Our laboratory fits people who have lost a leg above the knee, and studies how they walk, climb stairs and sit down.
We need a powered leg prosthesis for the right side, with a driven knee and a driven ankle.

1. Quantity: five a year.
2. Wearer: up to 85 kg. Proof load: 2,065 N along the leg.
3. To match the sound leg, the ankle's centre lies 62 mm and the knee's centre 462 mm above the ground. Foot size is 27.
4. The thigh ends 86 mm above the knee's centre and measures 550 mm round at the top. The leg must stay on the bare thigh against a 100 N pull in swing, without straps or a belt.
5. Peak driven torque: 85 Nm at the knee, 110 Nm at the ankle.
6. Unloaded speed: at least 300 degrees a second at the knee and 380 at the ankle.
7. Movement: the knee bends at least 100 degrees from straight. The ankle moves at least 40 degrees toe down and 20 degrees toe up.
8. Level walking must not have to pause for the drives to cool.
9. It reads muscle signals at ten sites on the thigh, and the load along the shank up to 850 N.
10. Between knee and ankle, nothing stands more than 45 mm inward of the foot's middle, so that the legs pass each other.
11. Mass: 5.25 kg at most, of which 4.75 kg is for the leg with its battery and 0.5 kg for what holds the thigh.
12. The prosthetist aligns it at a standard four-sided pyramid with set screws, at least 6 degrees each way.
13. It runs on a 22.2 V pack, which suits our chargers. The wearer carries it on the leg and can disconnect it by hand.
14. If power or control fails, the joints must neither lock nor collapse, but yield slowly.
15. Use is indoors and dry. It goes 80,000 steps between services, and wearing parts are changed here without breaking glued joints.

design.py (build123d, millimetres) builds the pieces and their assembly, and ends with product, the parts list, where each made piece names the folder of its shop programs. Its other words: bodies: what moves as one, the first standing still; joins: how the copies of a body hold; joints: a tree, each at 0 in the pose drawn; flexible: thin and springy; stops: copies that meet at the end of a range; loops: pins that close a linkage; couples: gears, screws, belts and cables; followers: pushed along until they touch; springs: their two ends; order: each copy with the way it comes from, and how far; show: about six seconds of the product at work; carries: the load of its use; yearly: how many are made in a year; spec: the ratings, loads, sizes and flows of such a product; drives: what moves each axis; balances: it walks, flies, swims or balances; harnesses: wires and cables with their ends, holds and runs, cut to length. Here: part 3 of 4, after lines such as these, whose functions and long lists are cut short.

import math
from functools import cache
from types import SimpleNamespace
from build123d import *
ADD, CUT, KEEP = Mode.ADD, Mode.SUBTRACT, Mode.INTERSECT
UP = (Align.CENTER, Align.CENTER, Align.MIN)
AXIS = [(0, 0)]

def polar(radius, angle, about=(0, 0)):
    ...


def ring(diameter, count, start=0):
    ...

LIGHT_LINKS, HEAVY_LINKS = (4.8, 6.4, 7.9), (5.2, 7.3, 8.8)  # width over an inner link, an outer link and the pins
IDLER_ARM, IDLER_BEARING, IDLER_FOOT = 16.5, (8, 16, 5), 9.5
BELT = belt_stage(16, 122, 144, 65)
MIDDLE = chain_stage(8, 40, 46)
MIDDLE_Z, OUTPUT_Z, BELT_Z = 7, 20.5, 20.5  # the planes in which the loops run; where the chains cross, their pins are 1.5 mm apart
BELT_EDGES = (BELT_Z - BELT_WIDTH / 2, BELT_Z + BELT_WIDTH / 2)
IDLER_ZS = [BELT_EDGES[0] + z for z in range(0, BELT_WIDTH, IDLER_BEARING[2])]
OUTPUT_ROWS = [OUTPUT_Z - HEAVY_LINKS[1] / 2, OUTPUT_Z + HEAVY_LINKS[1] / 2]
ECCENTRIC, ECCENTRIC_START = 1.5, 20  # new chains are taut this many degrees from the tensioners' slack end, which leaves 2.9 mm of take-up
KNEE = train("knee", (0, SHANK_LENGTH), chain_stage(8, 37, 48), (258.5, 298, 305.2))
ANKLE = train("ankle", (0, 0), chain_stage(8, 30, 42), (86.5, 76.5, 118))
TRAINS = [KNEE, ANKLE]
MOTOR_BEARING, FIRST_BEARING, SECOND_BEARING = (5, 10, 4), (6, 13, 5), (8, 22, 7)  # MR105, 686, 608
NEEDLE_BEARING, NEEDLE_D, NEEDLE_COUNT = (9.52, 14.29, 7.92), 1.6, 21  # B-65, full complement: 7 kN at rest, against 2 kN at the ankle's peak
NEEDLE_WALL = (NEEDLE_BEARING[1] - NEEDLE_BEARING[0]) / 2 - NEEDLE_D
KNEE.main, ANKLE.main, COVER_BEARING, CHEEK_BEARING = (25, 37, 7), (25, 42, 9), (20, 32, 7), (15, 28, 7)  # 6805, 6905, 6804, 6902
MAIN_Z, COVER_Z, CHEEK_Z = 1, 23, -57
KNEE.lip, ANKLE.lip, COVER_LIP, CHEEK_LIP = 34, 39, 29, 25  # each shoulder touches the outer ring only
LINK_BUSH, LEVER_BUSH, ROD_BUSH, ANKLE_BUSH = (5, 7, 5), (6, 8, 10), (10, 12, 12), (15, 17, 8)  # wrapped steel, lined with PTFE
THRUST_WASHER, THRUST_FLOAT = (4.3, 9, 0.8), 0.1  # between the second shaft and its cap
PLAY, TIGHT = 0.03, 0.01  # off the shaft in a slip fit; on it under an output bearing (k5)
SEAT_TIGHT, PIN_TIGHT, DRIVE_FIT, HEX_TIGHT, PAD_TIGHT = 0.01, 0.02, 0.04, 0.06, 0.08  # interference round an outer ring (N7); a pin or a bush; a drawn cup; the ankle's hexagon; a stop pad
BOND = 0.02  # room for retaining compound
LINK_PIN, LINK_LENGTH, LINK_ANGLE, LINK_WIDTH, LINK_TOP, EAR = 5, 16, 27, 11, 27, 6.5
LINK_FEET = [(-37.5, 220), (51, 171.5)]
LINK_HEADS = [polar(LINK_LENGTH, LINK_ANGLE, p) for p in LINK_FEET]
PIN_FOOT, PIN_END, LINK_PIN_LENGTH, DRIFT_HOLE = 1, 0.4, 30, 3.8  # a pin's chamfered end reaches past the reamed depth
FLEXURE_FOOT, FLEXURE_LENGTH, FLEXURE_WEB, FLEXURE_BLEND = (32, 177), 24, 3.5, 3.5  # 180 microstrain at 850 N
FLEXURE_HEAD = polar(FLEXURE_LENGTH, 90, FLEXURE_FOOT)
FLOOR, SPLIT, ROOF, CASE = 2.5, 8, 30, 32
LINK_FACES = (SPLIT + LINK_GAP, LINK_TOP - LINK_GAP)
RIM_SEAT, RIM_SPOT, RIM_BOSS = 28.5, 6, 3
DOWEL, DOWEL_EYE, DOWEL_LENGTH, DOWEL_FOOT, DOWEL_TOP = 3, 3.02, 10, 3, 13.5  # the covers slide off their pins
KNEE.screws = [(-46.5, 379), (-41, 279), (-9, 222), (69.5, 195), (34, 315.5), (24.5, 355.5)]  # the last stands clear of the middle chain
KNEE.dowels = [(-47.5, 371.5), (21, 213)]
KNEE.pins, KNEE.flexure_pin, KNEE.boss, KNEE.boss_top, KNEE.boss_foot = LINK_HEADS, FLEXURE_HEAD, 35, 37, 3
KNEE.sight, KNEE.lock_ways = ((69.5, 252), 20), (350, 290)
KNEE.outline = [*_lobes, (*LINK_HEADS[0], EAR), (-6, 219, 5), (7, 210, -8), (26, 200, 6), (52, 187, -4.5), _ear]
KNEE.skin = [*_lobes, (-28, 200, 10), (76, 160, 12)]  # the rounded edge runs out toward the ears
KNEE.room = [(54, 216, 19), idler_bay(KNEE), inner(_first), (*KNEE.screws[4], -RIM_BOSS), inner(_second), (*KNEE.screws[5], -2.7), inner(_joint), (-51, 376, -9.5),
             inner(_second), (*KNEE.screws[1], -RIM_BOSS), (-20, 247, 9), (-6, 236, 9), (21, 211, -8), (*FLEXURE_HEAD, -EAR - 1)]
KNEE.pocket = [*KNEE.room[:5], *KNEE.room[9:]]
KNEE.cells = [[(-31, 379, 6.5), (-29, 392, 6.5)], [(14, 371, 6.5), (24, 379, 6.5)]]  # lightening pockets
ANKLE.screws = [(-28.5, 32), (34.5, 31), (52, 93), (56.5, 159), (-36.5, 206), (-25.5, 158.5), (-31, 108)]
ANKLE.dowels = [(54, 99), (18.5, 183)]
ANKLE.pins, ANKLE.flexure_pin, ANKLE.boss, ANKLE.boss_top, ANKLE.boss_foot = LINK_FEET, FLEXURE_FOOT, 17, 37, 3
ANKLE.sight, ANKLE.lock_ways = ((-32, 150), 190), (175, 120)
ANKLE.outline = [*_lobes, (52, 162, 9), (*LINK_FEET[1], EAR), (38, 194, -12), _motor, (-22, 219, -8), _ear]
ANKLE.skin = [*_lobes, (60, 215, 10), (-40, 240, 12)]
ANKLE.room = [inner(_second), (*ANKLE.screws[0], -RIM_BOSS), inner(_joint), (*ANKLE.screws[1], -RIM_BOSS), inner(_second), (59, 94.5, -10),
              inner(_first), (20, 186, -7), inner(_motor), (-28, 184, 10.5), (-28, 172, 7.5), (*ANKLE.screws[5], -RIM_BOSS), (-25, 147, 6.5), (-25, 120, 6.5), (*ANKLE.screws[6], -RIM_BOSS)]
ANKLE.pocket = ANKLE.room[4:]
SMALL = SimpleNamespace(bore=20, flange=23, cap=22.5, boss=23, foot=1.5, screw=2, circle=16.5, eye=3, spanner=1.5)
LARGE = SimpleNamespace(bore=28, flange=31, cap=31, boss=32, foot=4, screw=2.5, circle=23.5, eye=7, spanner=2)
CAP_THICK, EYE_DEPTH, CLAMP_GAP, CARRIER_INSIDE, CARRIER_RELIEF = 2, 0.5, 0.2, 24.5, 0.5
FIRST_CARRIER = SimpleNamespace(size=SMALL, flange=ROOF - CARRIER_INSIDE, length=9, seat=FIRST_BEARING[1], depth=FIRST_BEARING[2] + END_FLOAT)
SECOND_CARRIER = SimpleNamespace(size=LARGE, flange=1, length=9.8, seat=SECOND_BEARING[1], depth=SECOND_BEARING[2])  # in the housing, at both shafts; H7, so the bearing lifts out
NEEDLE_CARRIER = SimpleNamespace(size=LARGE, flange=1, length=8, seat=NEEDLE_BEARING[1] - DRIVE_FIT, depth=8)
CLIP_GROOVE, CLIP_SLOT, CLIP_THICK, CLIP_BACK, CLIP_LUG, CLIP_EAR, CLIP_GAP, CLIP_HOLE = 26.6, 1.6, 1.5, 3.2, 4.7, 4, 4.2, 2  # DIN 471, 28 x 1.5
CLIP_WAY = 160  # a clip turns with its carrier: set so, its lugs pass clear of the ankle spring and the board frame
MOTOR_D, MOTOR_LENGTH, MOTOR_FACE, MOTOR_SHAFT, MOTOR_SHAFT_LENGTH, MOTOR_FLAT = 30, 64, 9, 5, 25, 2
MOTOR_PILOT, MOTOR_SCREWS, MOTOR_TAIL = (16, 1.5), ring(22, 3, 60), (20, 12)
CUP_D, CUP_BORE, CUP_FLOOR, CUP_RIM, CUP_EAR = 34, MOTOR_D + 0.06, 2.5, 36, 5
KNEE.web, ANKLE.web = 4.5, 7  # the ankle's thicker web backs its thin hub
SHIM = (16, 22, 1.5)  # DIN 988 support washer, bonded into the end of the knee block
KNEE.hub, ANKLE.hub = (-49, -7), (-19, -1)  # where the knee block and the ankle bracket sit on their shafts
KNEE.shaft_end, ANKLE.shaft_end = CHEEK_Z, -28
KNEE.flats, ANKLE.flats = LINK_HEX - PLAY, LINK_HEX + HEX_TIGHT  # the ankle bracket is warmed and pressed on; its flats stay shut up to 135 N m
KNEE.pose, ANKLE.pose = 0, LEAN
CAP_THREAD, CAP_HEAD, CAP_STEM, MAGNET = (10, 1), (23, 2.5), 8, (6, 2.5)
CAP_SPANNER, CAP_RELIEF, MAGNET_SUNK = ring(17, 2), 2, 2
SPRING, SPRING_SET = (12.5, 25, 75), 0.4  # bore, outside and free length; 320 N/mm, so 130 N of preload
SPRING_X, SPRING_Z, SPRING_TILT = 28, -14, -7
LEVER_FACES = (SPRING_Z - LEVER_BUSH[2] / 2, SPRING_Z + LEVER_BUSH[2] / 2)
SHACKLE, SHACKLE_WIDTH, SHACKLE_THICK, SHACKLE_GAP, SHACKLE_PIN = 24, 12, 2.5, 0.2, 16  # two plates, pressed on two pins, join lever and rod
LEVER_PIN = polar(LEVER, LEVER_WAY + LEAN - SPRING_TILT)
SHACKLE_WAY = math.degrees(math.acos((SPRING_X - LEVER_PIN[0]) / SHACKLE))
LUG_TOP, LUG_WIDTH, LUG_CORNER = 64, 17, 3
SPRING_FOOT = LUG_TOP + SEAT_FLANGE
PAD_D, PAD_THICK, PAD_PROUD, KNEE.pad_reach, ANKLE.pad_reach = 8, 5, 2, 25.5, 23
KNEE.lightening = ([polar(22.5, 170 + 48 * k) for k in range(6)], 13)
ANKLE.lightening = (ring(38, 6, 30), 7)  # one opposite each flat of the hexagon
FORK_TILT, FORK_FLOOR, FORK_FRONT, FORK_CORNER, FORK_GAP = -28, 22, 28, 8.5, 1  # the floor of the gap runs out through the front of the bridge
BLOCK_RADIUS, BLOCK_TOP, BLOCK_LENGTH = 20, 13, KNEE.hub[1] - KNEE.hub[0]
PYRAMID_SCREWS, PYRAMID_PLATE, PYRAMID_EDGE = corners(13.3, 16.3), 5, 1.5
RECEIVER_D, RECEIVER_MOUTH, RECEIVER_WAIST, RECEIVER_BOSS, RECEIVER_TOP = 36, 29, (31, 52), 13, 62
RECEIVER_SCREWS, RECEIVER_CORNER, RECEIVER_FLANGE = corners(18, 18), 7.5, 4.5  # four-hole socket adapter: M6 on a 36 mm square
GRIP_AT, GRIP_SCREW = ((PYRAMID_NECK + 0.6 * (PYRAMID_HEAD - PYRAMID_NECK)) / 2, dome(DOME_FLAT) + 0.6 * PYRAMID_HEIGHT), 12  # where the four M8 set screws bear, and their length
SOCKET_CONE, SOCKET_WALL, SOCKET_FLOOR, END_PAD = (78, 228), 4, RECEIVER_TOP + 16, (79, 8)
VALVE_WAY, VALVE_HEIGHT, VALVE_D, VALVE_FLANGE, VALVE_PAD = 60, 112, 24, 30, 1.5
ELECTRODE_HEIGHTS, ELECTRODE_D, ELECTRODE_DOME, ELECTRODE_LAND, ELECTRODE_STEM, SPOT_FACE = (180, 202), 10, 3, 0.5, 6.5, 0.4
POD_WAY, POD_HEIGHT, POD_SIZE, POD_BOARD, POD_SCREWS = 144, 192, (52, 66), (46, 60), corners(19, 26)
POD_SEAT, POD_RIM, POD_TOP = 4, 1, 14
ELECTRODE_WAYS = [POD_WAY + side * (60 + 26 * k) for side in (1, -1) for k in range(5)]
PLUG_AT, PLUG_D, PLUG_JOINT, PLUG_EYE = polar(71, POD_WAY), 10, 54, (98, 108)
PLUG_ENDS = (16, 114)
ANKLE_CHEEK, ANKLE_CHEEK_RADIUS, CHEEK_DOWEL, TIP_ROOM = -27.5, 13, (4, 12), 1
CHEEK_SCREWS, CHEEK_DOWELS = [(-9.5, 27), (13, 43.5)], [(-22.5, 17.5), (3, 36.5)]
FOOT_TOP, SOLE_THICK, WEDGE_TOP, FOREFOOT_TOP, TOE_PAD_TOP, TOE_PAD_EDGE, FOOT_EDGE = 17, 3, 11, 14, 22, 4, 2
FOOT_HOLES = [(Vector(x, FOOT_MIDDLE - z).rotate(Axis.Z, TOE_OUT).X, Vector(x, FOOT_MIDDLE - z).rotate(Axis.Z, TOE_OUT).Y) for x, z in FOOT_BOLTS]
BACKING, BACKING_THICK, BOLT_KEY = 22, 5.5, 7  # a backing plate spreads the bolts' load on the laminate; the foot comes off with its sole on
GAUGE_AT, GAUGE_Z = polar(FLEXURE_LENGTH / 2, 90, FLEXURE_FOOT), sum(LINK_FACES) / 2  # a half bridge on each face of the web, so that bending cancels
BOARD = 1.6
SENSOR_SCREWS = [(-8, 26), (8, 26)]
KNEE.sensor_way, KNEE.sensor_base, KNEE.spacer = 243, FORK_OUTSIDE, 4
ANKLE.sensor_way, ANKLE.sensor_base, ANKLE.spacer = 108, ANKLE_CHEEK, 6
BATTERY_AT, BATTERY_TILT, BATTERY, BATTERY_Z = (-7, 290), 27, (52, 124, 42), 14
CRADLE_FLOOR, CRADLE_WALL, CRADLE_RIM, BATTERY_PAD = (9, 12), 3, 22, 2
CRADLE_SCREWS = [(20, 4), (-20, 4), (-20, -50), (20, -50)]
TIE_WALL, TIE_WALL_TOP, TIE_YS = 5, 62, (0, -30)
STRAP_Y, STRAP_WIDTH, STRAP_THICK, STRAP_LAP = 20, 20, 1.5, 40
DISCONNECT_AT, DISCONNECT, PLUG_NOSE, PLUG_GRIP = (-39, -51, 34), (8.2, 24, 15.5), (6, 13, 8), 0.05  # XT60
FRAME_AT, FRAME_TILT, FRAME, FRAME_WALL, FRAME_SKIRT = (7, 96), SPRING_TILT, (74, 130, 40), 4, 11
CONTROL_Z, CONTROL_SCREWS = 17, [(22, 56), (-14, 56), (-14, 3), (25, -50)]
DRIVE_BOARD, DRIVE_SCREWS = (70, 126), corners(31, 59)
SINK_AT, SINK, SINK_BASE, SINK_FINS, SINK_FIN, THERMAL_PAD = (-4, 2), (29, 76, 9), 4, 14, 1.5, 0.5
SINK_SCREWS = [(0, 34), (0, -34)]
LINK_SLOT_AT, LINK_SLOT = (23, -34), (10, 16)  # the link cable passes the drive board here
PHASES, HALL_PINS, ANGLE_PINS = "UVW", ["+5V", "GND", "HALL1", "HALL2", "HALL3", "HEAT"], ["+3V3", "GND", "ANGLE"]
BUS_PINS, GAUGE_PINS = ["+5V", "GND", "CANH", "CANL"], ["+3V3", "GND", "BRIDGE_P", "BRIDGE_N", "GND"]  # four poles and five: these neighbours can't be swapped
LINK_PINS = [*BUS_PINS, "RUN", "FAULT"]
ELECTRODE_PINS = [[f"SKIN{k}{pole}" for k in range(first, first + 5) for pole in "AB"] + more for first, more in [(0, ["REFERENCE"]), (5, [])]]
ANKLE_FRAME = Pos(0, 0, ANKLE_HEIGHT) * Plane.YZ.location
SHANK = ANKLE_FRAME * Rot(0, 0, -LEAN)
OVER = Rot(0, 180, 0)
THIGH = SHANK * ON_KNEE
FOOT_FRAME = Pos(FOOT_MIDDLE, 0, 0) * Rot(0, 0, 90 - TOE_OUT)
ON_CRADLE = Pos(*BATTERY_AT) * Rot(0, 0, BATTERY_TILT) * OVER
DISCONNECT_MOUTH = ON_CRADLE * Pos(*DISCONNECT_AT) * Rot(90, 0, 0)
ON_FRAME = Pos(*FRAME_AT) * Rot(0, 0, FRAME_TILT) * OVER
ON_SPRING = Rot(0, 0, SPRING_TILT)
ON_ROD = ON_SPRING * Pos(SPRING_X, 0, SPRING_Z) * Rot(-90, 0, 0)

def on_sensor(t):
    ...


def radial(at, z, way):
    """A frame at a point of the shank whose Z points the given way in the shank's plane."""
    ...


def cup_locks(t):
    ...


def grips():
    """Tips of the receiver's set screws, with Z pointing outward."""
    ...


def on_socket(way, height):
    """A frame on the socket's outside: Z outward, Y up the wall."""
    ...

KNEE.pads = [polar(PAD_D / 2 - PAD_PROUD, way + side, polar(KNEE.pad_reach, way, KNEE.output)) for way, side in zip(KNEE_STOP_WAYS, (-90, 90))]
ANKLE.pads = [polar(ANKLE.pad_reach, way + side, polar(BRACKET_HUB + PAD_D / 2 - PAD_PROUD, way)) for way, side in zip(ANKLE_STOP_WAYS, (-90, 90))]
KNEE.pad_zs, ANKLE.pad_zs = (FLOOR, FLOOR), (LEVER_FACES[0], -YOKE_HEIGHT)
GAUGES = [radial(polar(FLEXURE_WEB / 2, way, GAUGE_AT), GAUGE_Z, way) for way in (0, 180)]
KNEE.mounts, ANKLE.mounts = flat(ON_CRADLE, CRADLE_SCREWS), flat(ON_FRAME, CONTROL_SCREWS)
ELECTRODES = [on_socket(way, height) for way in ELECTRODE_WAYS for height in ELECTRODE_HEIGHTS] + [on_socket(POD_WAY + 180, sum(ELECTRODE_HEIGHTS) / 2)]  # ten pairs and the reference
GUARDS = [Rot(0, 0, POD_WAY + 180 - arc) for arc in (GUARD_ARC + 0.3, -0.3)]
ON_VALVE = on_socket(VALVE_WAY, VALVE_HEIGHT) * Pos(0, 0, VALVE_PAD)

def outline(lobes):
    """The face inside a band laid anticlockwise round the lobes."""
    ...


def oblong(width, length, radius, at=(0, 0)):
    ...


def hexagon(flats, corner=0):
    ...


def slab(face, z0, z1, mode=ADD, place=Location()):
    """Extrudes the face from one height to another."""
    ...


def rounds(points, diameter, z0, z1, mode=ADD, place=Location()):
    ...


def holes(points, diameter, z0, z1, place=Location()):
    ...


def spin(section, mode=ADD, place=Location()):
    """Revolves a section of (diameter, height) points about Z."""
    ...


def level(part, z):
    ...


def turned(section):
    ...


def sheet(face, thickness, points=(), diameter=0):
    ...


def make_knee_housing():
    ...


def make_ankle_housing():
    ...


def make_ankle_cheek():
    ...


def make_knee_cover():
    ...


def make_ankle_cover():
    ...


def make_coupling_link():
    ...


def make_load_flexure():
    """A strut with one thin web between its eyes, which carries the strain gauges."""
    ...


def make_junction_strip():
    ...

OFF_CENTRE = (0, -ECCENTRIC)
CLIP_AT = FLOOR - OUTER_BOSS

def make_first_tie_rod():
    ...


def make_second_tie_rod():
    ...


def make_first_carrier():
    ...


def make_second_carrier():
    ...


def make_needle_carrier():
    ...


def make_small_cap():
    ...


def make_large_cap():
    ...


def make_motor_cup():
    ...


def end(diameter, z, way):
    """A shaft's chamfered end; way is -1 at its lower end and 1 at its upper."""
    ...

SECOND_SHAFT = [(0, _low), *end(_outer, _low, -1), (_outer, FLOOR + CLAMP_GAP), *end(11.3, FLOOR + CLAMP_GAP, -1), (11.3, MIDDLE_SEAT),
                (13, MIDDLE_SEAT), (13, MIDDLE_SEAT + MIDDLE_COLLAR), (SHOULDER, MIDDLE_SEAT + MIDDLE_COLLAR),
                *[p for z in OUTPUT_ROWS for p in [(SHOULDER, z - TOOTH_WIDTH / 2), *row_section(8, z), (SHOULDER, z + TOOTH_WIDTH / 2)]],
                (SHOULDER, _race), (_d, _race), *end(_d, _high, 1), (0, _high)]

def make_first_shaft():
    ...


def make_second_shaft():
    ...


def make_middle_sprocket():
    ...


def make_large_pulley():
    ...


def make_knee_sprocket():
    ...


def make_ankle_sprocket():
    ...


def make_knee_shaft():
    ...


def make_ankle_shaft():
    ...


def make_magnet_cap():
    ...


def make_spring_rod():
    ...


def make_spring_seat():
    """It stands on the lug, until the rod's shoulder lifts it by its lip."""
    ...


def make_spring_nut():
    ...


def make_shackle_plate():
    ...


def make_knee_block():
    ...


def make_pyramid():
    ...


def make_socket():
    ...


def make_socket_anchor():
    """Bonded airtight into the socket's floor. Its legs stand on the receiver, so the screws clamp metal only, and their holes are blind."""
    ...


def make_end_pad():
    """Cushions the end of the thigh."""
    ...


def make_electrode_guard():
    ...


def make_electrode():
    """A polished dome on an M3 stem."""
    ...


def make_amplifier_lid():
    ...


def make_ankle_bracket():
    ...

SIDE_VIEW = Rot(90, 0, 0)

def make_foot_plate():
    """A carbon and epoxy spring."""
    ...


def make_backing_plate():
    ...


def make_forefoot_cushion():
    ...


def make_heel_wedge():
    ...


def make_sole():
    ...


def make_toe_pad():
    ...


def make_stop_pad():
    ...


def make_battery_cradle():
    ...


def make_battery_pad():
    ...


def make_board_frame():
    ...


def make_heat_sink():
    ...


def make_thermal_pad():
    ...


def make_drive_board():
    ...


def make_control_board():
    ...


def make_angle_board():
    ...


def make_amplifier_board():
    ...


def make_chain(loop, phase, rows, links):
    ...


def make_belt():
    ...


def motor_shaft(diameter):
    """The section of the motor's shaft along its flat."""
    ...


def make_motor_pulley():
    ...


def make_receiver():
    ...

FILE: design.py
def make_valve_seat():
    return turned([(VALVE_D - 4, -5.5), (VALVE_D, -5.5), (VALVE_D, 0), (VALVE_FLANGE, 0), (VALVE_FLANGE - 2, 2), (VALVE_D - 4, 2)])


def make_valve_core():
    """It is taken out to pull the thigh in; its button lets air in to take the leg off."""
    with BuildPart() as core:
        spin([(0, -5.5), (VALVE_D - 4, -5.5), (VALVE_D - 4, 2), (VALVE_D, 2), *end(VALVE_D, 5, 1), (10, 5), *end(10, 7, 1), (0, 7)])
        holes(ring(15, 6), 1.5, 2, 5)
    return core.part


def make_carrier_clip():
    inside, across = CLIP_GROOVE / 2, (CLIP_GAP + CLIP_EAR) / 2
    down = math.sqrt((inside + CLIP_LUG - CLIP_HOLE) ** 2 - across ** 2)
    with BuildPart() as clip:
        with BuildSketch():
            with Locations((0, 0.2 * CLIP_BACK)):
                Circle(inside + 0.8 * CLIP_BACK)
            with Locations((-across, -0.6 * inside), (across, -0.6 * inside)):
                Rectangle(CLIP_EAR, inside + CLIP_LUG, align=(Align.CENTER, Align.MAX))
            Circle(inside + CLIP_LUG, mode=KEEP)
            Circle(inside, mode=CUT)
            Rectangle(CLIP_GAP, inside + 2 * CLIP_LUG, align=(Align.CENTER, Align.MAX), mode=CUT)
        extrude(amount=CLIP_THICK)
        holes([(-across, -down), (across, -down)], CLIP_HOLE, 0, CLIP_THICK)
    return clip.part


def make_motor():
    back, tail = -MOTOR_LENGTH, -MOTOR_LENGTH + 4
    with BuildPart() as motor:
        spin([(0, back), *end(MOTOR_D, back, -1), *end(MOTOR_D, 0, 1), (MOTOR_PILOT[0] - PLAY, 0), (MOTOR_PILOT[0] - PLAY, MOTOR_PILOT[1]), (MOTOR_SHAFT + 0.05, MOTOR_PILOT[1]),
              (MOTOR_SHAFT + 0.05, -8), (16, -8), (16, tail + 5), (MOTOR_SHAFT + 0.05, tail + 5), (MOTOR_SHAFT + 0.05, tail), (0, tail)])
        holes(MOTOR_SCREWS, 3, -6, 0)
    return motor.part


def make_motor_rotor():
    with BuildPart() as rotor:
        rounds(AXIS, MOTOR_SHAFT - BOND, 4.5 - MOTOR_LENGTH, CUP_FLOOR)
        rounds(AXIS, 15, 9.1 - MOTOR_LENGTH, -8.1)
        slab(motor_shaft(MOTOR_SHAFT - BOND), CUP_FLOOR, MOTOR_SHAFT_LENGTH)
    return rotor.part


def make_motor_tail():
    """The motor's end cap, with its Hall sensors."""
    with BuildPart() as tail:
        rounds(AXIS, MOTOR_TAIL[0], -MOTOR_LENGTH - MOTOR_TAIL[1], -MOTOR_LENGTH)
        fillet(level(tail, -MOTOR_LENGTH - MOTOR_TAIL[1]), 3)
    return tail.part


def make_inner_ring(bore, outside, width):
    land = bore + 0.32 * (outside - bore)
    return turned([(bore, 0), (land, 0), (land, width), (bore, width)])


def make_outer_ring(bore, outside, width):
    """With its seals, which lie 0.3 below the faces."""
    lip, land = bore + 0.32 * (outside - bore) + 0.1, outside - 0.32 * (outside - bore)
    return turned([(lip, 0.3), (land, 0.3), (land, 0), (outside, 0), (outside, width), (land, width), (land, width - 0.3), (lip, width - 0.3)])


def make_needle_bearing_cup():
    bore, outside, width = NEEDLE_BEARING
    with BuildPart() as cup:
        rounds(AXIS, outside, 0, width)
        fillet(cup.edges().filter_by(GeomType.CIRCLE), 0.8 * NEEDLE_WALL)  # drawn and rolled over
        holes(AXIS, outside - 2 * NEEDLE_WALL, NEEDLE_WALL, width - NEEDLE_WALL)
        holes(AXIS, bore + 0.4 * NEEDLE_D, 0, width)  # the lips keep the needles in
    return cup.part


def make_needle_bearing_needles():
    """Joined into one ring."""
    bore, _, width = NEEDLE_BEARING
    ends = (NEEDLE_WALL + 0.1, width - NEEDLE_WALL - 0.1)
    with BuildPart() as needles:
        rounds(AXIS, bore + 1.4 * NEEDLE_D, *ends)
        holes(AXIS, bore + 0.6 * NEEDLE_D, *ends)
        rounds(ring(bore + NEEDLE_D, NEEDLE_COUNT), NEEDLE_D - 0.02, *ends)
    return needles.part


KEY = {2: 1.3, 2.5: 1.5, 3: 2, 4: 2.5, 6: 4, 8: 5}


@cache
def make_screw(standard, d, length):
    heads = {"ISO4762": [(d, 0), (5.5, 0), (5.5, d - 0.3), (5, d), (0, d)], "ISO10642": [(d, -0.62 * d), (2.24 * d, 0), (0, 0)],
             "ISO7380": [(d, 0), (1.75 * d, 0), (1.75 * d, 0.08 * d), (1.55 * d, 0.25 * d), (0.8 * d, 0.55 * d), (0, 0.55 * d)], "ISO4026": [(d, 0), (0, 0)]}
    top, key = heads[standard][-1][1], {"ISO4762": 2.5, "ISO4026": d / 2}.get(standard, KEY[d])
    with BuildPart() as screw:
        spin([(0, -length), (0.8 * d, -length), (d, 0.1 * d - length), *heads[standard]])
        slab(hexagon(key), top - 0.45 * d, top, CUT)
    return screw.part


def make_dowel(d, length):
    return turned([(0, 0), (0.8 * d, 0), (d, 0.1 * d), (d, length - 0.1 * d), (0.8 * d, length), (0, length)])


def make_sleeve(bore, outside, z0, z1):
    return turned([(bore, z0), (outside, z0), (outside, z1), (bore, z1)])


@cache
def make_bush(bore, outside, length):
    """Sold oversize, and takes its size from the hole."""
    return turned([(bore + BOND, 0), *end(outside + PIN_TIGHT, 0, -1), *end(outside + PIN_TIGHT, length, 1), (bore + BOND, length)])


def make_ankle_spring():
    return make_sleeve(*SPRING[:2], 0, SPRING[2] - SPRING_SET)


def make_nut():
    return sheet(hexagon(5.5), 2.4, AXIS, 3)


def make_strain_gauge():
    return sheet(oblong(10, 7, 0.5), 0.5)


def make_battery():
    with BuildPart() as battery:
        Box(*BATTERY, align=UP)
        fillet(battery.edges(), 3)
    return battery.part


def make_battery_plug():
    """The pack's own leads with their angled socket: the disconnect, which the wearer reaches from behind."""
    with BuildPart() as plug:
        slab(oblong(DISCONNECT[0], DISCONNECT[2], 2), -DISCONNECT[1] / 2, 0)
        rounds([(9.5, 3.6), (9.5, -3.6)], 4, 0, -DISCONNECT_AT[0] - BATTERY[0] / 2, ADD, Rot(0, 90, 0))
        slab(oblong(PLUG_NOSE[0] - PLUG_GRIP, PLUG_NOSE[1] - PLUG_GRIP, 1), -PLUG_NOSE[2], 0, CUT)
    return plug.part


def make_supply_plug():
    with BuildPart() as plug:
        slab(oblong(DISCONNECT[0], DISCONNECT[2], 2), 0, DISCONNECT[1] / 2)
        slab(oblong(*PLUG_NOSE[:2], 1), -PLUG_NOSE[2], 0)
    return plug.part


def make_battery_strap():
    def loop(grow):
        side, top = BATTERY[0] / 2, BATTERY_Z + BATTERY[2]
        half = [(side + 0.5 + CRADLE_WALL, CRADLE_FLOOR[0], grow), (side + 0.5 + CRADLE_WALL, CRADLE_RIM, grow), (side - 3, top - 3, 3 + grow)]
        return outline([*half, *[(-x, z, r) for x, z, r in half[::-1]]])
    with BuildPart() as strap:
        slab(loop(STRAP_THICK), -STRAP_WIDTH / 2, STRAP_WIDTH / 2, ADD, SIDE_VIEW)
        slab(loop(0.02), -STRAP_WIDTH, STRAP_WIDTH, CUT, SIDE_VIEW)
        slab(oblong(STRAP_LAP, STRAP_WIDTH, 4), STRAP_THICK, 2 * STRAP_THICK, ADD, Pos(0, 0, BATTERY_Z + BATTERY[2]))
        for side in (1, -1):  # its tails reach down to the housing
            slab(oblong(STRAP_THICK - 0.1, CRADLE_FLOOR[1], 0.5, (side * ((BATTERY[0] + 1 + STRAP_THICK) / 2 + CRADLE_WALL), CRADLE_FLOOR[1] / 2 + 0.5)), -STRAP_WIDTH / 2, STRAP_WIDTH / 2, ADD, SIDE_VIEW)
    return strap.part


def make_lead_socket():
    return turned([(0, PLUG_JOINT + 4), (PLUG_D, PLUG_JOINT + 4), (PLUG_D, PLUG_JOINT + 18), (PLUG_D - 2, PLUG_EYE[0]), (PLUG_D - 2, PLUG_EYE[1]), (5, PLUG_ENDS[1]), (0, PLUG_ENDS[1])])


def make_lead_ring():
    return turned([(0, PLUG_JOINT - 5), *end(PLUG_D + 1, PLUG_JOINT - 5, -1), *end(PLUG_D + 1, PLUG_JOINT + 4, 1), (0, PLUG_JOINT + 4)])


def make_lead_plug():
    return turned([(0, PLUG_ENDS[0]), (6, PLUG_ENDS[0]), (8, PLUG_JOINT - 22), (PLUG_D + 1, PLUG_JOINT - 14), (PLUG_D - 1, PLUG_JOINT - 10), (PLUG_D - 1, PLUG_JOINT - 5), (0, PLUG_JOINT - 5)])


# ================================================================ Assembly
def at(point, z=0, turn=0):
    return SHANK * Pos(*point, z) * Rot(0, 0, turn)


def spot(frame, x=0, y=0, z=0):
    return [round(v, 3) for v in (frame * Pos(x, y, z)).position]


def toward(frame, x=0, y=0, z=1):
    return [round(v, 6) for v in ((frame * Pos(x, y, z)).position - frame.position).normalized()]


def tensioners(carrier, first_shaft):
    """Frames of a carrier in both joints: Z from its flange out of the case, with the bearing toward -Y."""
    seats = [at(t.first_seat, 0, t.ways[1]) if first_shaft else at(t.second_seat, 0, t.ways[0]) for t in TRAINS]
    return [place * Rot(0, 0, ECCENTRIC_START - 90) * (Pos(0, 0, FLOOR) * OVER if carrier is SECOND_CARRIER else Pos(0, 0, ROOF - carrier.flange)) for place in seats]


CRADLE, BOARDS, POD = SHANK * ON_CRADLE, SHANK * ON_FRAME, THIGH * on_socket(POD_WAY, POD_HEIGHT)
DRIVE = BOARDS * Pos(0, 0, FRAME[2])
ROD, SHACKLE_FRAME = SHANK * ON_ROD, SHANK * ON_SPRING * Pos(*LEVER_PIN) * Rot(0, 0, SHACKLE_WAY)

if __name__ == "__main__":
    first_carriers, needle_carriers = tensioners(FIRST_CARRIER, True), tensioners(NEEDLE_CARRIER, False)
    second_carriers = tensioners(SECOND_CARRIER, False) + tensioners(SECOND_CARRIER, True)
    small_caps = [place * Pos(0, 0, FIRST_CARRIER.length + CLAMP_GAP) for place in first_carriers]
    large_caps = [place * Pos(0, 0, NEEDLE_CARRIER.length + CLAMP_GAP) for place in needle_carriers]
    off_centre = Pos(*OFF_CENTRE)
    rod_feet = [place * Pos(*OFF_CENTRE, SECOND_CARRIER.length) * OVER for place in second_carriers]
    motors = [at(t.motor, MOTOR_FACE, t.cup_turn) for t in TRAINS]
    shaft_ends = [at(t.output, t.shaft_end) * OVER for t in TRAINS]
    sensors = [SHANK * on_sensor(t) for t in TRAINS]
    stop_pads = [at(p, z) for t in TRAINS for p, z in zip(t.pads, t.pad_zs)]
    link_eyes = [p for eyes in [*zip(LINK_FEET, LINK_HEADS), (FLEXURE_FOOT, FLEXURE_HEAD)] for p in eyes]
    once = cache(lambda make, *sizes: make(*sizes))
    middle_chain = make_chain(MIDDLE, 0, [MIDDLE_Z], LIGHT_LINKS)

    assembly = Compound(children=[
        SHANK * make_knee_housing(),  # Knee housing-1
        SHANK * make_ankle_housing(),  # Ankle housing-1
        SHANK * make_knee_cover(),  # Knee cover-1
        SHANK * make_ankle_cover(),  # Ankle cover-1

        *[at(p, RIM_SEAT) * make_screw("ISO4762", 3, 25) for t in TRAINS for p in t.screws],  # Rim screw
        *[at(p, DOWEL_FOOT) * once(make_dowel, DOWEL, DOWEL_LENGTH) for t in TRAINS for p in t.dowels],  # Cover dowel
        *[at(p, 0, LINK_ANGLE) * once(make_coupling_link) for p in LINK_FEET],  # Coupling link
        *[at(p, PIN_FOOT) * once(make_dowel, LINK_PIN, LINK_PIN_LENGTH) for t in TRAINS for p in t.pins],  # Link pin
        at(FLEXURE_FOOT) * make_load_flexure(),  # Load flexure-1
        *[at(t.flexure_pin, PIN_FOOT) * once(make_dowel, LINK_PIN, LINK_PIN_LENGTH) for t in TRAINS],  # Flexure pin
        *[at(p, z) * make_bush(*LINK_BUSH) for p in link_eyes for z in (LINK_FACES[0], LINK_FACES[1] - LINK_BUSH[2])],  # Link bush
        *[SHANK * place * once(make_strain_gauge) for place in GAUGES],  # Strain gauge
        at((0, 0), CASE) * make_junction_strip(),  # Junction strip-1
        *[place * once(make_stop_pad) for place in stop_pads],  # Stop pad

        *[place * once(make_first_carrier) for place in first_carriers],  # First carrier
        *[place * once(make_second_carrier) for place in second_carriers],  # Second carrier
        *[place * once(make_needle_carrier) for place in needle_carriers],  # Needle carrier
        *[place * Pos(0, 0, CLIP_AT) * Rot(0, 0, CLIP_WAY) * once(make_carrier_clip) for place in second_carriers],  # Carrier clip
        *[place * once(make_first_tie_rod) for place in rod_feet[2:]],  # First tie rod
        *[place * once(make_second_tie_rod) for place in rod_feet[:2]],  # Second tie rod
        *[place * once(make_small_cap) for place in small_caps],  # Small cap
        *[place * once(make_large_cap) for place in large_caps],  # Large cap
        *[place * Pos(*p, CAP_THICK) * make_screw("ISO10642", SMALL.screw, 6) for place in small_caps for p in ring(SMALL.circle, 2)],  # Small cap screw
        *[place * Pos(*p, CAP_THICK) * make_screw("ISO10642", LARGE.screw, 8) for place in large_caps for p in ring(LARGE.circle, 2)],  # Large cap screw
        *[place * off_centre * once(make_outer_ring, *FIRST_BEARING) for place in first_carriers],  # First bearing outer ring
        *[place * off_centre * once(make_inner_ring, *FIRST_BEARING) for place in first_carriers],  # First bearing inner ring
        *[place * off_centre * once(make_outer_ring, *SECOND_BEARING) for place in second_carriers],  # Second bearing outer ring
        *[place * off_centre * once(make_inner_ring, *SECOND_BEARING) for place in second_carriers],  # Second bearing inner ring
        *[place * off_centre * once(make_needle_bearing_cup) for place in needle_carriers],  # Needle bearing cup
        *[place * off_centre * once(make_needle_bearing_needles) for place in needle_carriers],  # Needle bearing needles
        at(KNEE.output, MAIN_Z) * make_outer_ring(*KNEE.main),  # Knee bearing outer ring-1
        at(KNEE.output, MAIN_Z) * make_inner_ring(*KNEE.main),  # Knee bearing inner ring-1
        at(ANKLE.output, MAIN_Z) * make_outer_ring(*ANKLE.main),  # Ankle bearing outer ring-1
        at(ANKLE.output, MAIN_Z) * make_inner_ring(*ANKLE.main),  # Ankle bearing inner ring-1
        *[at(t.output, COVER_Z) * once(make_outer_ring, *COVER_BEARING) for t in TRAINS],  # Cover bearing outer ring
        *[at(t.output, COVER_Z) * once(make_inner_ring, *COVER_BEARING) for t in TRAINS],  # Cover bearing inner ring
        at(KNEE.output, CHEEK_Z) * make_outer_ring(*CHEEK_BEARING),  # Cheek bearing outer ring-1
        at(KNEE.output, CHEEK_Z) * make_inner_ring(*CHEEK_BEARING),  # Cheek bearing inner ring-1

        *[at(t.motor, 0, t.cup_turn) * once(make_motor_cup) for t in TRAINS],  # Motor cup
        *[SHANK * lock * make_screw("ISO4026", 3, 3) for t in TRAINS for lock in cup_locks(t)],  # Cup set screw
        *[place * once(make_motor) for place in motors],  # Motor
        *[place * once(make_motor_tail) for place in motors],  # Motor tail
        *[at(t.motor, MOTOR_FACE, t.motor_turn) * once(make_motor_rotor) for t in TRAINS],  # Motor rotor
        *[place * Pos(*p, CUP_FLOOR) * make_screw("ISO10642", 3, 8) for place in motors for p in MOTOR_SCREWS],  # Motor screw
        *[at(t.motor, 0, t.motor_turn) * once(make_motor_pulley) for t in TRAINS],  # Motor pulley
        *[at(t.motor, ROOF) * once(make_outer_ring, *MOTOR_BEARING) for t in TRAINS],  # Motor bearing outer ring
        *[at(t.motor, ROOF) * once(make_inner_ring, *MOTOR_BEARING) for t in TRAINS],  # Motor bearing inner ring
        *[at(t.idler, z) * once(make_outer_ring, *IDLER_BEARING) for t in TRAINS for z in IDLER_ZS],  # Idler bearing outer ring
        *[at(t.idler, z) * once(make_inner_ring, *IDLER_BEARING) for t in TRAINS for z in IDLER_ZS],  # Idler bearing inner ring
        *[at(t.motor, BELT_EDGES[0], t.ways[2] + 180) * once(make_belt) for t in TRAINS],  # Belt
        *[at(t.first, 0, t.first_turn) * once(make_large_pulley) for t in TRAINS],  # Large pulley
        *[at(t.first, 0, t.first_turn) * once(make_first_shaft) for t in TRAINS],  # First shaft
        *[at(t.first, 0, t.ways[1] + 180) * middle_chain for t in TRAINS],  # Middle chain
        *[at(t.second, 0, t.second_turn) * once(make_middle_sprocket) for t in TRAINS],  # Middle sprocket
        *[at(t.second, 0, t.second_turn) * once(make_second_shaft) for t in TRAINS],  # Second shaft
        *[at(t.second, SECOND_SHAFT[-1][1]) * once(make_sleeve, *THRUST_WASHER[:2], 0, THRUST_WASHER[2]) for t in TRAINS],  # Thrust washer
        at(KNEE.second, 0, KNEE.ways[0] + 180) * make_chain(KNEE.last, KNEE.chain_phase, OUTPUT_ROWS, HEAVY_LINKS),  # Knee chain-1
        at(ANKLE.second, 0, ANKLE.ways[0] + 180) * make_chain(ANKLE.last, ANKLE.chain_phase, OUTPUT_ROWS, HEAVY_LINKS),  # Ankle chain-1
        at(KNEE.output) * make_knee_sprocket(),  # Knee sprocket-1
        ANKLE_FRAME * make_ankle_sprocket(),  # Ankle sprocket-1
        at(KNEE.output) * make_knee_shaft(),  # Knee shaft-1
        ANKLE_FRAME * make_ankle_shaft(),  # Ankle shaft-1
        at(KNEE.output, KNEE.hub[0] - FORK_GAP) * make_sleeve(*SHIM[:2], 0, SHIM[2]),  # Knee shim-1
        *[place * once(make_magnet_cap) for place in shaft_ends],  # Magnet cap
        *[place * Pos(0, 0, CAP_HEAD[1] - MAGNET_SUNK) * once(make_sleeve, 0, MAGNET[0], 0, MAGNET[1]) for place in shaft_ends],  # Magnet
        *[sensors[0] * Pos(*p) * once(make_sleeve, 3.2, 6, 0, KNEE.spacer) for p in SENSOR_SCREWS],  # Knee spacer
        *[sensors[1] * Pos(*p) * once(make_sleeve, 3.2, 6, 0, ANKLE.spacer) for p in SENSOR_SCREWS],  # Ankle spacer
        *[place * Pos(0, 0, t.spacer) * once(make_angle_board) for place, t in zip(sensors, TRAINS)],  # Angle board
        *[sensors[0] * Pos(*p, KNEE.spacer + BOARD) * make_screw("ISO4762", 3, 12) for p in SENSOR_SCREWS],  # Knee sensor screw
        *[sensors[1] * Pos(*p, ANKLE.spacer + BOARD) * make_screw("ISO4762", 3, 12) for p in SENSOR_SCREWS],  # Ankle sensor screw

        SHANK * make_ankle_cheek(),  # Ankle cheek-1
        at(ANKLE.output, ANKLE_CHEEK) * make_bush(*ANKLE_BUSH),  # Ankle bush-1
        *[at(p, ANKLE_CHEEK) * once(make_dowel, *CHEEK_DOWEL) for p in CHEEK_DOWELS],  # Cheek dowel
        *[at(p, ANKLE_CHEEK) * OVER * make_screw("ISO10642", 4, 14) for p in CHEEK_SCREWS],  # Cheek screw
        *[SHACKLE_FRAME * Pos(x, 0, LEVER_FACES[0]) * make_bush(*LEVER_BUSH) for x in (0, SHACKLE)],  # Lever bush
        *[SHACKLE_FRAME * Pos(x, 0, SPRING_Z - SHACKLE_PIN / 2) * once(make_dowel, LEVER_BUSH[0], SHACKLE_PIN) for x in (0, SHACKLE)],  # Shackle pin
        *[SHACKLE_FRAME * Pos(0, 0, z) * once(make_shackle_plate) for z in (LEVER_FACES[1] + SHACKLE_GAP, LEVER_FACES[0] - SHACKLE_GAP - SHACKLE_THICK)],  # Shackle plate
        ROD * Pos(0, 0, LUG_TOP - ROD_BUSH[2]) * make_bush(*ROD_BUSH),  # Rod bush-1
        ROD * make_spring_rod(),  # Spring rod-1
        ROD * make_spring_seat(),  # Spring seat-1
        ROD * Pos(0, 0, SPRING_FOOT) * make_ankle_spring(),  # Ankle spring-1
        ROD * make_spring_nut(),  # Spring nut-1

        THIGH * make_knee_block(),  # Knee block-1
        THIGH * make_pyramid(),  # Pyramid-1
        *[THIGH * Pos(*p, BLOCK_TOP + PYRAMID_PLATE) * make_screw("ISO10642", 4, 14) for p in PYRAMID_SCREWS],  # Pyramid screw
        THIGH * make_receiver(),  # Receiver-1
        *[THIGH * grip * Pos(0, 0, GRIP_SCREW) * make_screw("ISO4026", 8, GRIP_SCREW) for grip in grips()],  # Alignment screw
        THIGH * make_socket(),  # Socket-1
        THIGH * make_socket_anchor(),  # Socket anchor-1
        THIGH * Pos(0, 0, SOCKET_FLOOR) * make_end_pad(),  # End pad-1
        *[THIGH * Pos(*p, RECEIVER_TOP - RECEIVER_FLANGE) * OVER * make_screw("ISO10642", 6, 14) for p in RECEIVER_SCREWS],  # Socket screw
        THIGH * ON_VALVE * make_valve_seat(),  # Valve seat-1
        THIGH * ON_VALVE * make_valve_core(),  # Valve core-1
        *[THIGH * place * once(make_electrode_guard) for place in GUARDS],  # Electrode guard
        *[THIGH * place * Pos(0, 0, SPOT_FACE - SOCKET_WALL) * once(make_electrode) for place in ELECTRODES],  # Electrode
        *[THIGH * place * Pos(0, 0, -SPOT_FACE) * once(make_nut) for place in ELECTRODES],  # Electrode nut
        *[POD * Pos(*p, POD_SEAT) * once(make_sleeve, 3, 4, -4, 0) for p in POD_SCREWS],  # Socket insert
        POD * Pos(0, 0, POD_SEAT) * make_amplifier_board(),  # Amplifier board-1
        POD * make_amplifier_lid(),  # Amplifier lid-1
        *[POD * Pos(*p, POD_TOP) * make_screw("ISO10642", 3, 14) for p in POD_SCREWS],  # Lid screw
        THIGH * Pos(*PLUG_AT) * make_lead_socket(),  # Lead socket-1
        THIGH * Pos(*PLUG_AT) * make_lead_ring(),  # Lead ring-1
        THIGH * Pos(*PLUG_AT) * make_lead_plug(),  # Lead plug-1

        ANKLE_FRAME * make_ankle_bracket(),  # Ankle bracket-1
        FOOT_FRAME * make_foot_plate(),  # Foot plate-1
        FOOT_FRAME * make_backing_plate(),  # Backing plate-1
        *[FOOT_FRAME * Pos(*p, WEDGE_TOP - BACKING_THICK) * OVER * make_screw("ISO10642", 8, 30) for p in FOOT_HOLES],  # Foot bolt
        FOOT_FRAME * make_forefoot_cushion(),  # Forefoot cushion-1
        FOOT_FRAME * make_heel_wedge(),  # Heel wedge-1
        FOOT_FRAME * make_sole(),  # Sole-1
        FOOT_FRAME * make_toe_pad(),  # Toe pad-1

        CRADLE * make_battery_cradle(),  # Battery cradle-1
        *[CRADLE * Pos(*p, CRADLE_FLOOR[1]) * make_screw("ISO10642", 3, 14) for p in CRADLE_SCREWS],  # Cradle screw
        CRADLE * Pos(0, 0, CRADLE_FLOOR[1]) * make_battery_pad(),  # Battery pad-1
        CRADLE * Pos(0, 0, BATTERY_Z) * make_battery(),  # Battery-1
        SHANK * DISCONNECT_MOUTH * make_battery_plug(),  # Battery plug-1
        SHANK * DISCONNECT_MOUTH * make_supply_plug(),  # Supply plug-1
        CRADLE * Pos(0, STRAP_Y) * make_battery_strap(),  # Battery strap-1
        BOARDS * make_board_frame(),  # Board frame-1
        BOARDS * Pos(0, 0, CONTROL_Z) * make_control_board(),  # Control board-1
        *[BOARDS * Pos(*p, CONTROL_Z + BOARD) * make_screw("ISO4762", 3, 20) for p in CONTROL_SCREWS],  # Frame screw
        *[DRIVE * Pos(*p) * once(make_sleeve, 3, 4, -4, 0) for p in DRIVE_SCREWS],  # Frame insert
        DRIVE * make_drive_board(),  # Drive board-1
        *[DRIVE * Pos(*p, BOARD) * make_screw("ISO4762", 3, 6) for p in DRIVE_SCREWS],  # Board screw
        DRIVE * Pos(*SINK_AT, BOARD) * make_thermal_pad(),  # Thermal pad-1
        DRIVE * Pos(*SINK_AT, BOARD + THERMAL_PAD) * make_heat_sink(),  # Heat sink-1
        *[DRIVE * Pos(*SINK_AT) * Pos(*p) * OVER * make_screw("ISO4762", 3, 6) for p in SINK_SCREWS],  # Sink screw
    ])


# ================================================================ Wiring
# +24V: battery, 22.2 V, through the disconnect and a 40 A blade fuse to both bridges and the braking clamp (Supply, in free air): 30 A without end.
# A push-off draws 44 A for 0.2 s, an eighth of the heat that melts the fuse, and walking 19 A rms; both drives at their peak draw 68 A, which the controller allows for 0.2 s.
# +5V: step-down converter on the drive board, on a 2 A fuse of its own from the battery; behind a 0.5 A resettable fuse it feeds the Hall sensors, the control board (Link) and the amplifier (Sensors).
# +3V3: a regulator on each board; the control board's also feeds both angle sensors and the strain gauges.
# Knee motor: drive board J3, its Hall sensors and winding thermistor J4. Ankle motor: J5 and J6. The phases are wired for 18 A rms, 42 A peak.
# Control board: knee angle J2, ankle angle J3, strain gauges J4, muscle amplifier J5, intent computer J6. The disconnect cuts the drives.
# There are no holding brakes. On a fault, or with no supply, switches with a charge of their own short the motors, and the joints yield slowly.
# Braking energy goes back into the pack; the clamp takes only the pulse when the pack's protection opens.
def socket_of(board, ref, keyed=None):
    return {"board": board, "ref": ref, **({"keyed": keyed} if keyed else {})}


def wire_end(copy, by, frame, point, out, **words):
    return {"on": copy, "by": by, "at": spot(frame, *point), "out": toward(frame, *out), **words}


def pin_to_pin(nets, first, second, size, colours, amps):
    return [[net, f"{first}.{k}", f"{second}.{k}", f"{size} {colour}", amps] for k, (net, colour) in enumerate(zip(nets, colours), 1)]


def via(frame, *points):
    return [spot(frame, *p) for p in points]


def bus_cable(first, second):
    return {"kind": "4x0.08 screened robot cable", "d": 2.8, "from": first, "to": second, "cores": [[net, str(k), str(k), colour, 0.1] for k, (net, colour) in enumerate(zip(BUS_PINS, COLOURS), 1)]}


def motor_leads(t, n, what, ref, nets, size, amps, way, length, *points, **angled):
    tail = wire_end(f"Motor tail-{n}", "lead", SHANK * radial(t.motor, MOTOR_FACE - MOTOR_LENGTH - 5, way), (0, 0, MOTOR_TAIL[0] / 2), (0, 0, 1),
                    row=toward(SHANK, *polar(1, way + 90), 0), pitch=3.8 if nets is PHASES else 1.5)
    return {"name": f"{t.name.title()} {what}", "ends": {"motor": tail, "drive": {**socket_of("Drive board-1", ref, "by the length of its lead"), **angled}},
            "runs": [{"via": ["motor", length, *via(BOARDS, *points), "drive"], "cover": "sleeve"}],
            "wires": pin_to_pin([net if net in BUS_PINS else f"{t.name.upper()}_{net}" for net in nets], "motor", "drive", size, COLOURS, amps)}


def electrode_leads(side):
    """Five twisted pairs, taped to the socket under its guard; the first harness goes on to the reference electrode."""
    sign, ends, holds, runs, wires = 1 - 2 * side, {"amplifier": socket_of("Amplifier board-1", f"J{side + 2}", "by its side")}, {}, [], []
    for k, way in enumerate(ELECTRODE_WAYS[5 * side:5 * side + 5]):
        tape = THIGH * on_socket(way - 24 * sign, sum(ELECTRODE_HEIGHTS) / 2)
        holds[f"tape{k}"] = {"by": "tape", "on": "Socket-1", "at": spot(tape, z=1.8), "along": toward(tape, 1, 0, 0)}
        runs.append({"via": [f"tape{k - 1}", 35, f"tape{k}"] if k else ["amplifier", 29, "tape0"], "cover": "twisted"})
        for row in (0, 1):
            pin = 2 * k + row + 1
            place = THIGH * ELECTRODES[10 * side + pin - 1]
            ends[f"skin{pin}"] = wire_end(f"Electrode-{10 * side + pin}", "ring M3", place, (0, 0, -SPOT_FACE), (-sign, 0.4 - 0.8 * row, 0), row=toward(place))
            runs.append([f"tape{k}", 22, f"skin{pin}"])
            wires.append([ELECTRODE_PINS[side][pin - 1], f"amplifier.{pin}", f"skin{pin}.1", "AWG28 PTFE black", 0.001])
    if not side:
        ends["reference"] = wire_end(f"Electrode-{len(ELECTRODES)}", "ring M3", THIGH * ELECTRODES[-1], (0, 0, -SPOT_FACE), (-1, 0, 0), row=toward(THIGH * ELECTRODES[-1]))
        runs.append(["tape4", 41, "reference"])
        wires.append(["REFERENCE", f"amplifier.{len(ELECTRODE_PINS[0])}", "reference.1", "AWG28 PTFE green", 0.001])
    return {"name": f"Electrodes {side + 1}", "after": "Amplifier board-1", "ends": ends, "holds": holds, "runs": runs, "wires": wires}


COLOURS = ["red", "black", "white", "blue", "yellow", "green"]
LEAD_PAIR = THIGH * Pos(*PLUG_AT)
HARNESSES = [
    {"name": "Supply",
     "ends": {"pack": wire_end("Battery plug-1", "XT60", CRADLE * Pos(*DISCONNECT_AT), (0, -DISCONNECT[1] / 2), (0, -1, 0), drawn="Supply plug-1", row=toward(SHANK)),
              "drive": socket_of("Drive board-1", "J1")},
     "runs": [{"via": ["pack", 116, *via(SHANK, (71, 221, -34), (63, 201, -37), (42, 186, -44)), "drive"], "cover": "braid"}],
     "wires": pin_to_pin(["GND", "PACK"], "pack", "drive", "AWG12 silicone", ["black", "red"], 30)},
    motor_leads(KNEE, 1, "motor", "J3", PHASES, "AWG14 silicone", 18, 270, 130, (-36, 70, 60), (-42, 20, 63), exit=toward(BOARDS, -0.5, 1, 0)),
    motor_leads(KNEE, 1, "Hall sensors", "J4", HALL_PINS, "AWG26 PTFE", 0.02, 205, 150, (0, 85, 55), (15, 45, 55), (21, 10, 61)),
    motor_leads(ANKLE, 2, "motor", "J5", PHASES, "AWG14 silicone", 18, 320, 82, (0, 55, 62), exit=toward(BOARDS, 0.6, 1, 0)),
    motor_leads(ANKLE, 2, "Hall sensors", "J6", HALL_PINS, "AWG26 PTFE", 0.02, 255, 44, (31, 52, 62)),
    {"name": "Link", "after": "Frame screw-4", "ends": {"drive": socket_of("Drive board-1", "J2"), "control": socket_of("Control board-1", "J1")},
     "holds": {"boot": {"at": spot(BOARDS, 33, 18, 62), "along": toward(BOARDS, 0.3, -0.5, 1)}},
     "runs": [{"via": ["drive", 13, "boot"], "cover": "red shrink"}, {"via": ["boot", 105, *via(BOARDS, (42, -10, 76), (28, -32, 58), (*LINK_SLOT_AT, 41)), "control"], "cover": "sleeve"}],
     "wires": pin_to_pin(LINK_PINS, "drive", "control", "AWG26 silicone", COLOURS, 0.3)},
    {"name": "Sensors",
     "ends": {"lead": wire_end("Lead plug-1", "mould", LEAD_PAIR, (0, 0, PLUG_ENDS[0]), (0, 0, -1)), "sensor": socket_of("Angle board-1", "J1"),
              "muscle": socket_of("Control board-1", "J5"), "angle": socket_of("Control board-1", "J2")},
     "holds": {**{f"tie{k}": {"tie": "Battery cradle-1", "at": spot(CRADLE, -BATTERY[0] / 2 - TIE_WALL - 3, y, TIE_WALL_TOP - 2), "along": toward(CRADLE, 0, -1, 0)} for k, y in enumerate(TIE_YS)},
               "fork": {"at": spot(BOARDS, 3, 88, 25), "along": toward(BOARDS, 0.2, -1, -0.3)}},
     "runs": [["lead", 202, *via(SHANK, (-56, 370, -69), (-50, 325, -68), (-28, 302, -66), (-2, 318, -64)), "tie0"], {"via": ["sensor", 105, *via(SHANK, (-14, 365, -67), (3, 335, -61)), "tie0"], "cover": "sleeve"},
              {"via": ["tie0", 30, "tie1", 113, *via(SHANK, (38, 245, -61), (24, 215, -46)), "fork"], "cover": "braid"}, ["fork", 25, "muscle"], ["fork", 28, "angle"]],
     "wires": pin_to_pin([*ANGLE_PINS[:2], "ANGLE>KNEE_ANGLE"], "sensor", "angle", "AWG28 PTFE", COLOURS, 0.02), "cables": [bus_cable("lead", "muscle")]},
    {"name": "Ankle angle", "ends": {"sensor": socket_of("Angle board-2", "J1"), "control": socket_of("Control board-1", "J3", "by a label")},
     "runs": [{"via": ["sensor", 46, *via(BOARDS, (7, -71, 37), (11, -66, 30)), "control"], "cover": "twisted"}], "after": "Frame screw-4",
     "wires": pin_to_pin([*ANGLE_PINS[:2], "ANGLE>ANKLE_ANGLE"], "sensor", "control", "AWG28 PTFE", COLOURS, 0.02)},
    {"name": "Load", "after": "Frame screw-4",
     "ends": {**{f"gauge{k}": wire_end(f"Strain gauge-{k}", "lead", SHANK * place, (3, 0, 0.5), (1, 0, 0.7), row=toward(SHANK, 0, 1, 0), pitch=1) for k, place in enumerate(GAUGES, 1)},
              "control": socket_of("Control board-1", "J4")},
     "holds": {"fork": {"at": spot(SHANK, *GAUGE_AT, -6), "along": toward(SHANK, 0, -0.3, -1)}},
     "runs": [["gauge1", 23, "fork"], ["gauge2", 23, "fork"], {"via": ["fork", 42, "control"], "cover": "twisted"}],
     # The two half bridges are fed in opposite senses: their signals add under axial load, and cancel in bending
     "wires": [[GAUGE_PINS[pin - 1], f"gauge{k}.{lead}", f"control.{pin}", f"AWG30 PTFE {COLOURS[GAUGE_PINS.index(GAUGE_PINS[pin - 1])]}", 0.005]
               for k, pins in [(1, (1, 3, 2)), (2, (5, 4, 1))] for lead, pin in enumerate(pins, 1)]},
    {"name": "Amplifier lead", "after": "Lead socket-1",
     "ends": {"amplifier": socket_of("Amplifier board-1", "J1"), "lead": wire_end("Lead socket-1", "mould", LEAD_PAIR, (0, 0, PLUG_ENDS[1]), (0, 0, 1))},
     "runs": [["amplifier", 46, "lead"]], "cables": [bus_cable("amplifier", "lead")]},
    electrode_leads(0), electrode_leads(1),
]


# ================================================================ Product
def made(material, finish, *names):
    return {name: {"folder": name.lower().replace(" ", "_"), "material": material, "finish": finish} for name in names}


def copies(name, *numbers):
    return [f"{name}-{n}" for n in numbers]


def every(name, count, first=1):
    return copies(name, *range(first, first + count))


def rings(name, n):
    return [f"{name} bearing outer ring-{n}", f"{name} bearing inner ring-{n}"]


def put(what, way=None, travel=40):
    return {"put": [what] if isinstance(what, str) else what, **({"from": way, "travel": travel} if way else {})}


MEDIAL, LATERAL, ABOVE, BELOW = [1, 0, 0], [-1, 0, 0], [0, 0, 1], [0, 0, -1]


def idlers(t, n):
    return [(f"{t.name} idler {k}", copy) for k, copy in enumerate(every("Idler bearing outer ring", 3, 3 * n - 2), 1)]


def drive_bodies(t, n):
    return {f"{t.name} rotor": [f"Motor rotor-{n}", f"Motor pulley-{n}", f"Motor bearing inner ring-{n}"],
            **{name: [copy] for name, copy in idlers(t, n)},
            f"{t.name} first shaft": [f"First shaft-{n}", f"Large pulley-{n}", f"First bearing inner ring-{n}", f"Second bearing inner ring-{n + 2}"],
            f"{t.name} second shaft": [f"Second shaft-{n}", f"Middle sprocket-{n}", f"Second bearing inner ring-{n}", f"Needle bearing needles-{n}"]}


def output_copies(t, n):
    joint = t.name.title()
    return [f"{joint} shaft-1", f"{joint} sprocket-1", f"{joint} bearing inner ring-1", f"Cover bearing inner ring-{n}", f"Magnet cap-{n}", f"Magnet-{n}"]


def drive_joins(t, n):
    """The output shafts' bearings, the needle cups, the pins and the stop pads are pressed in; other round seats are glued with retaining compound. The pinion shafts' outer rings and the output shafts' outer journals slide, so a chain or belt is changed without breaking a bond."""
    joint = t.name.title()
    case, shaft, cup, rotor = f"{joint} housing-1", f"{joint} shaft-1", f"Motor cup-{n}", f"Motor rotor-{n}"
    pressed = {case: [f"{joint} bearing outer ring-1", *["Cheek bearing outer ring-1"] * (t is KNEE), *every("Stop pad", 2, 2 * n - 1), *every("Cover dowel", 2, 2 * n - 1), *every("Link pin", 2, 2 * n - 1), f"Flexure pin-{n}"],
               shaft: [f"{joint} bearing inner ring-1"], f"{joint} cover-1": [f"Cover bearing outer ring-{n}"], f"Needle carrier-{n}": [f"Needle bearing cup-{n}"]}
    glued = {f"Magnet cap-{n}": [f"Magnet-{n}"],
             f"First shaft-{n}": [f"First bearing inner ring-{n}", f"Second bearing inner ring-{n + 2}"], f"Second shaft-{n}": [f"Second bearing inner ring-{n}"],
             cup: every("Idler bearing inner ring", 3, 3 * n - 2), rotor: [f"Motor pulley-{n}", f"Motor bearing inner ring-{n}"],
             f"Second carrier-{n + 2}": [f"First tie rod-{n}"], f"Second carrier-{n}": [f"Second tie rod-{n}"]}
    return [[copy, other, how] for how, seats in [("press", pressed), ("glue", glued)] for other, fitted in seats.items() for copy in fitted]


def drive_joints(t, n):
    centres = {f"{t.name} second shaft": t.second, f"{t.name} first shaft": t.first, f"{t.name} rotor": t.motor, **{name: t.idler for name, _ in idlers(t, n)}}
    return [{"name": name, "type": "hinge", "on": "shank", "moves": name, "at": spot(SHANK, *centre, SPLIT), "axis": MEDIAL} for name, centre in centres.items()]


def drive_couples(t, n):
    joint = t.name.title()
    return [{"follows": f"{t.name} second shaft", "drive": t.name, "ratio": -t.last.ratio, "between": [f"Second shaft-{n}", f"{joint} sprocket-1"], "belt": f"{joint} chain-1"},
            {"follows": f"{t.name} first shaft", "drive": f"{t.name} second shaft", "ratio": MIDDLE.ratio, "between": [f"First shaft-{n}", f"Middle sprocket-{n}"], "belt": f"Middle chain-{n}"},
            {"follows": f"{t.name} rotor", "drive": f"{t.name} first shaft", "ratio": BELT.ratio, "between": [f"Motor pulley-{n}", f"Large pulley-{n}"], "belt": f"Belt-{n}"},
            *[{"follows": name, "drive": f"{t.name} first shaft", "between": [copy, f"Large pulley-{n}"], "belt": f"Belt-{n}", "crossed": True} for name, copy in idlers(t, n)]]


def group(name, first, steps, way, travel=40):
    return [{"group": name, "steps": [put(first), *steps]}, put(f"@{name}", way, travel)]


def pressed_into(copy, *fitted):
    return [[each, copy, "press"] for each in fitted]


def link_steps(name, copy, first, more=()):
    return group(name, copy, [put(copies("Link bush", first, first + 2), LATERAL, 10), put(copies("Link bush", first + 1, first + 3), MEDIAL, 10), *more], MEDIAL)
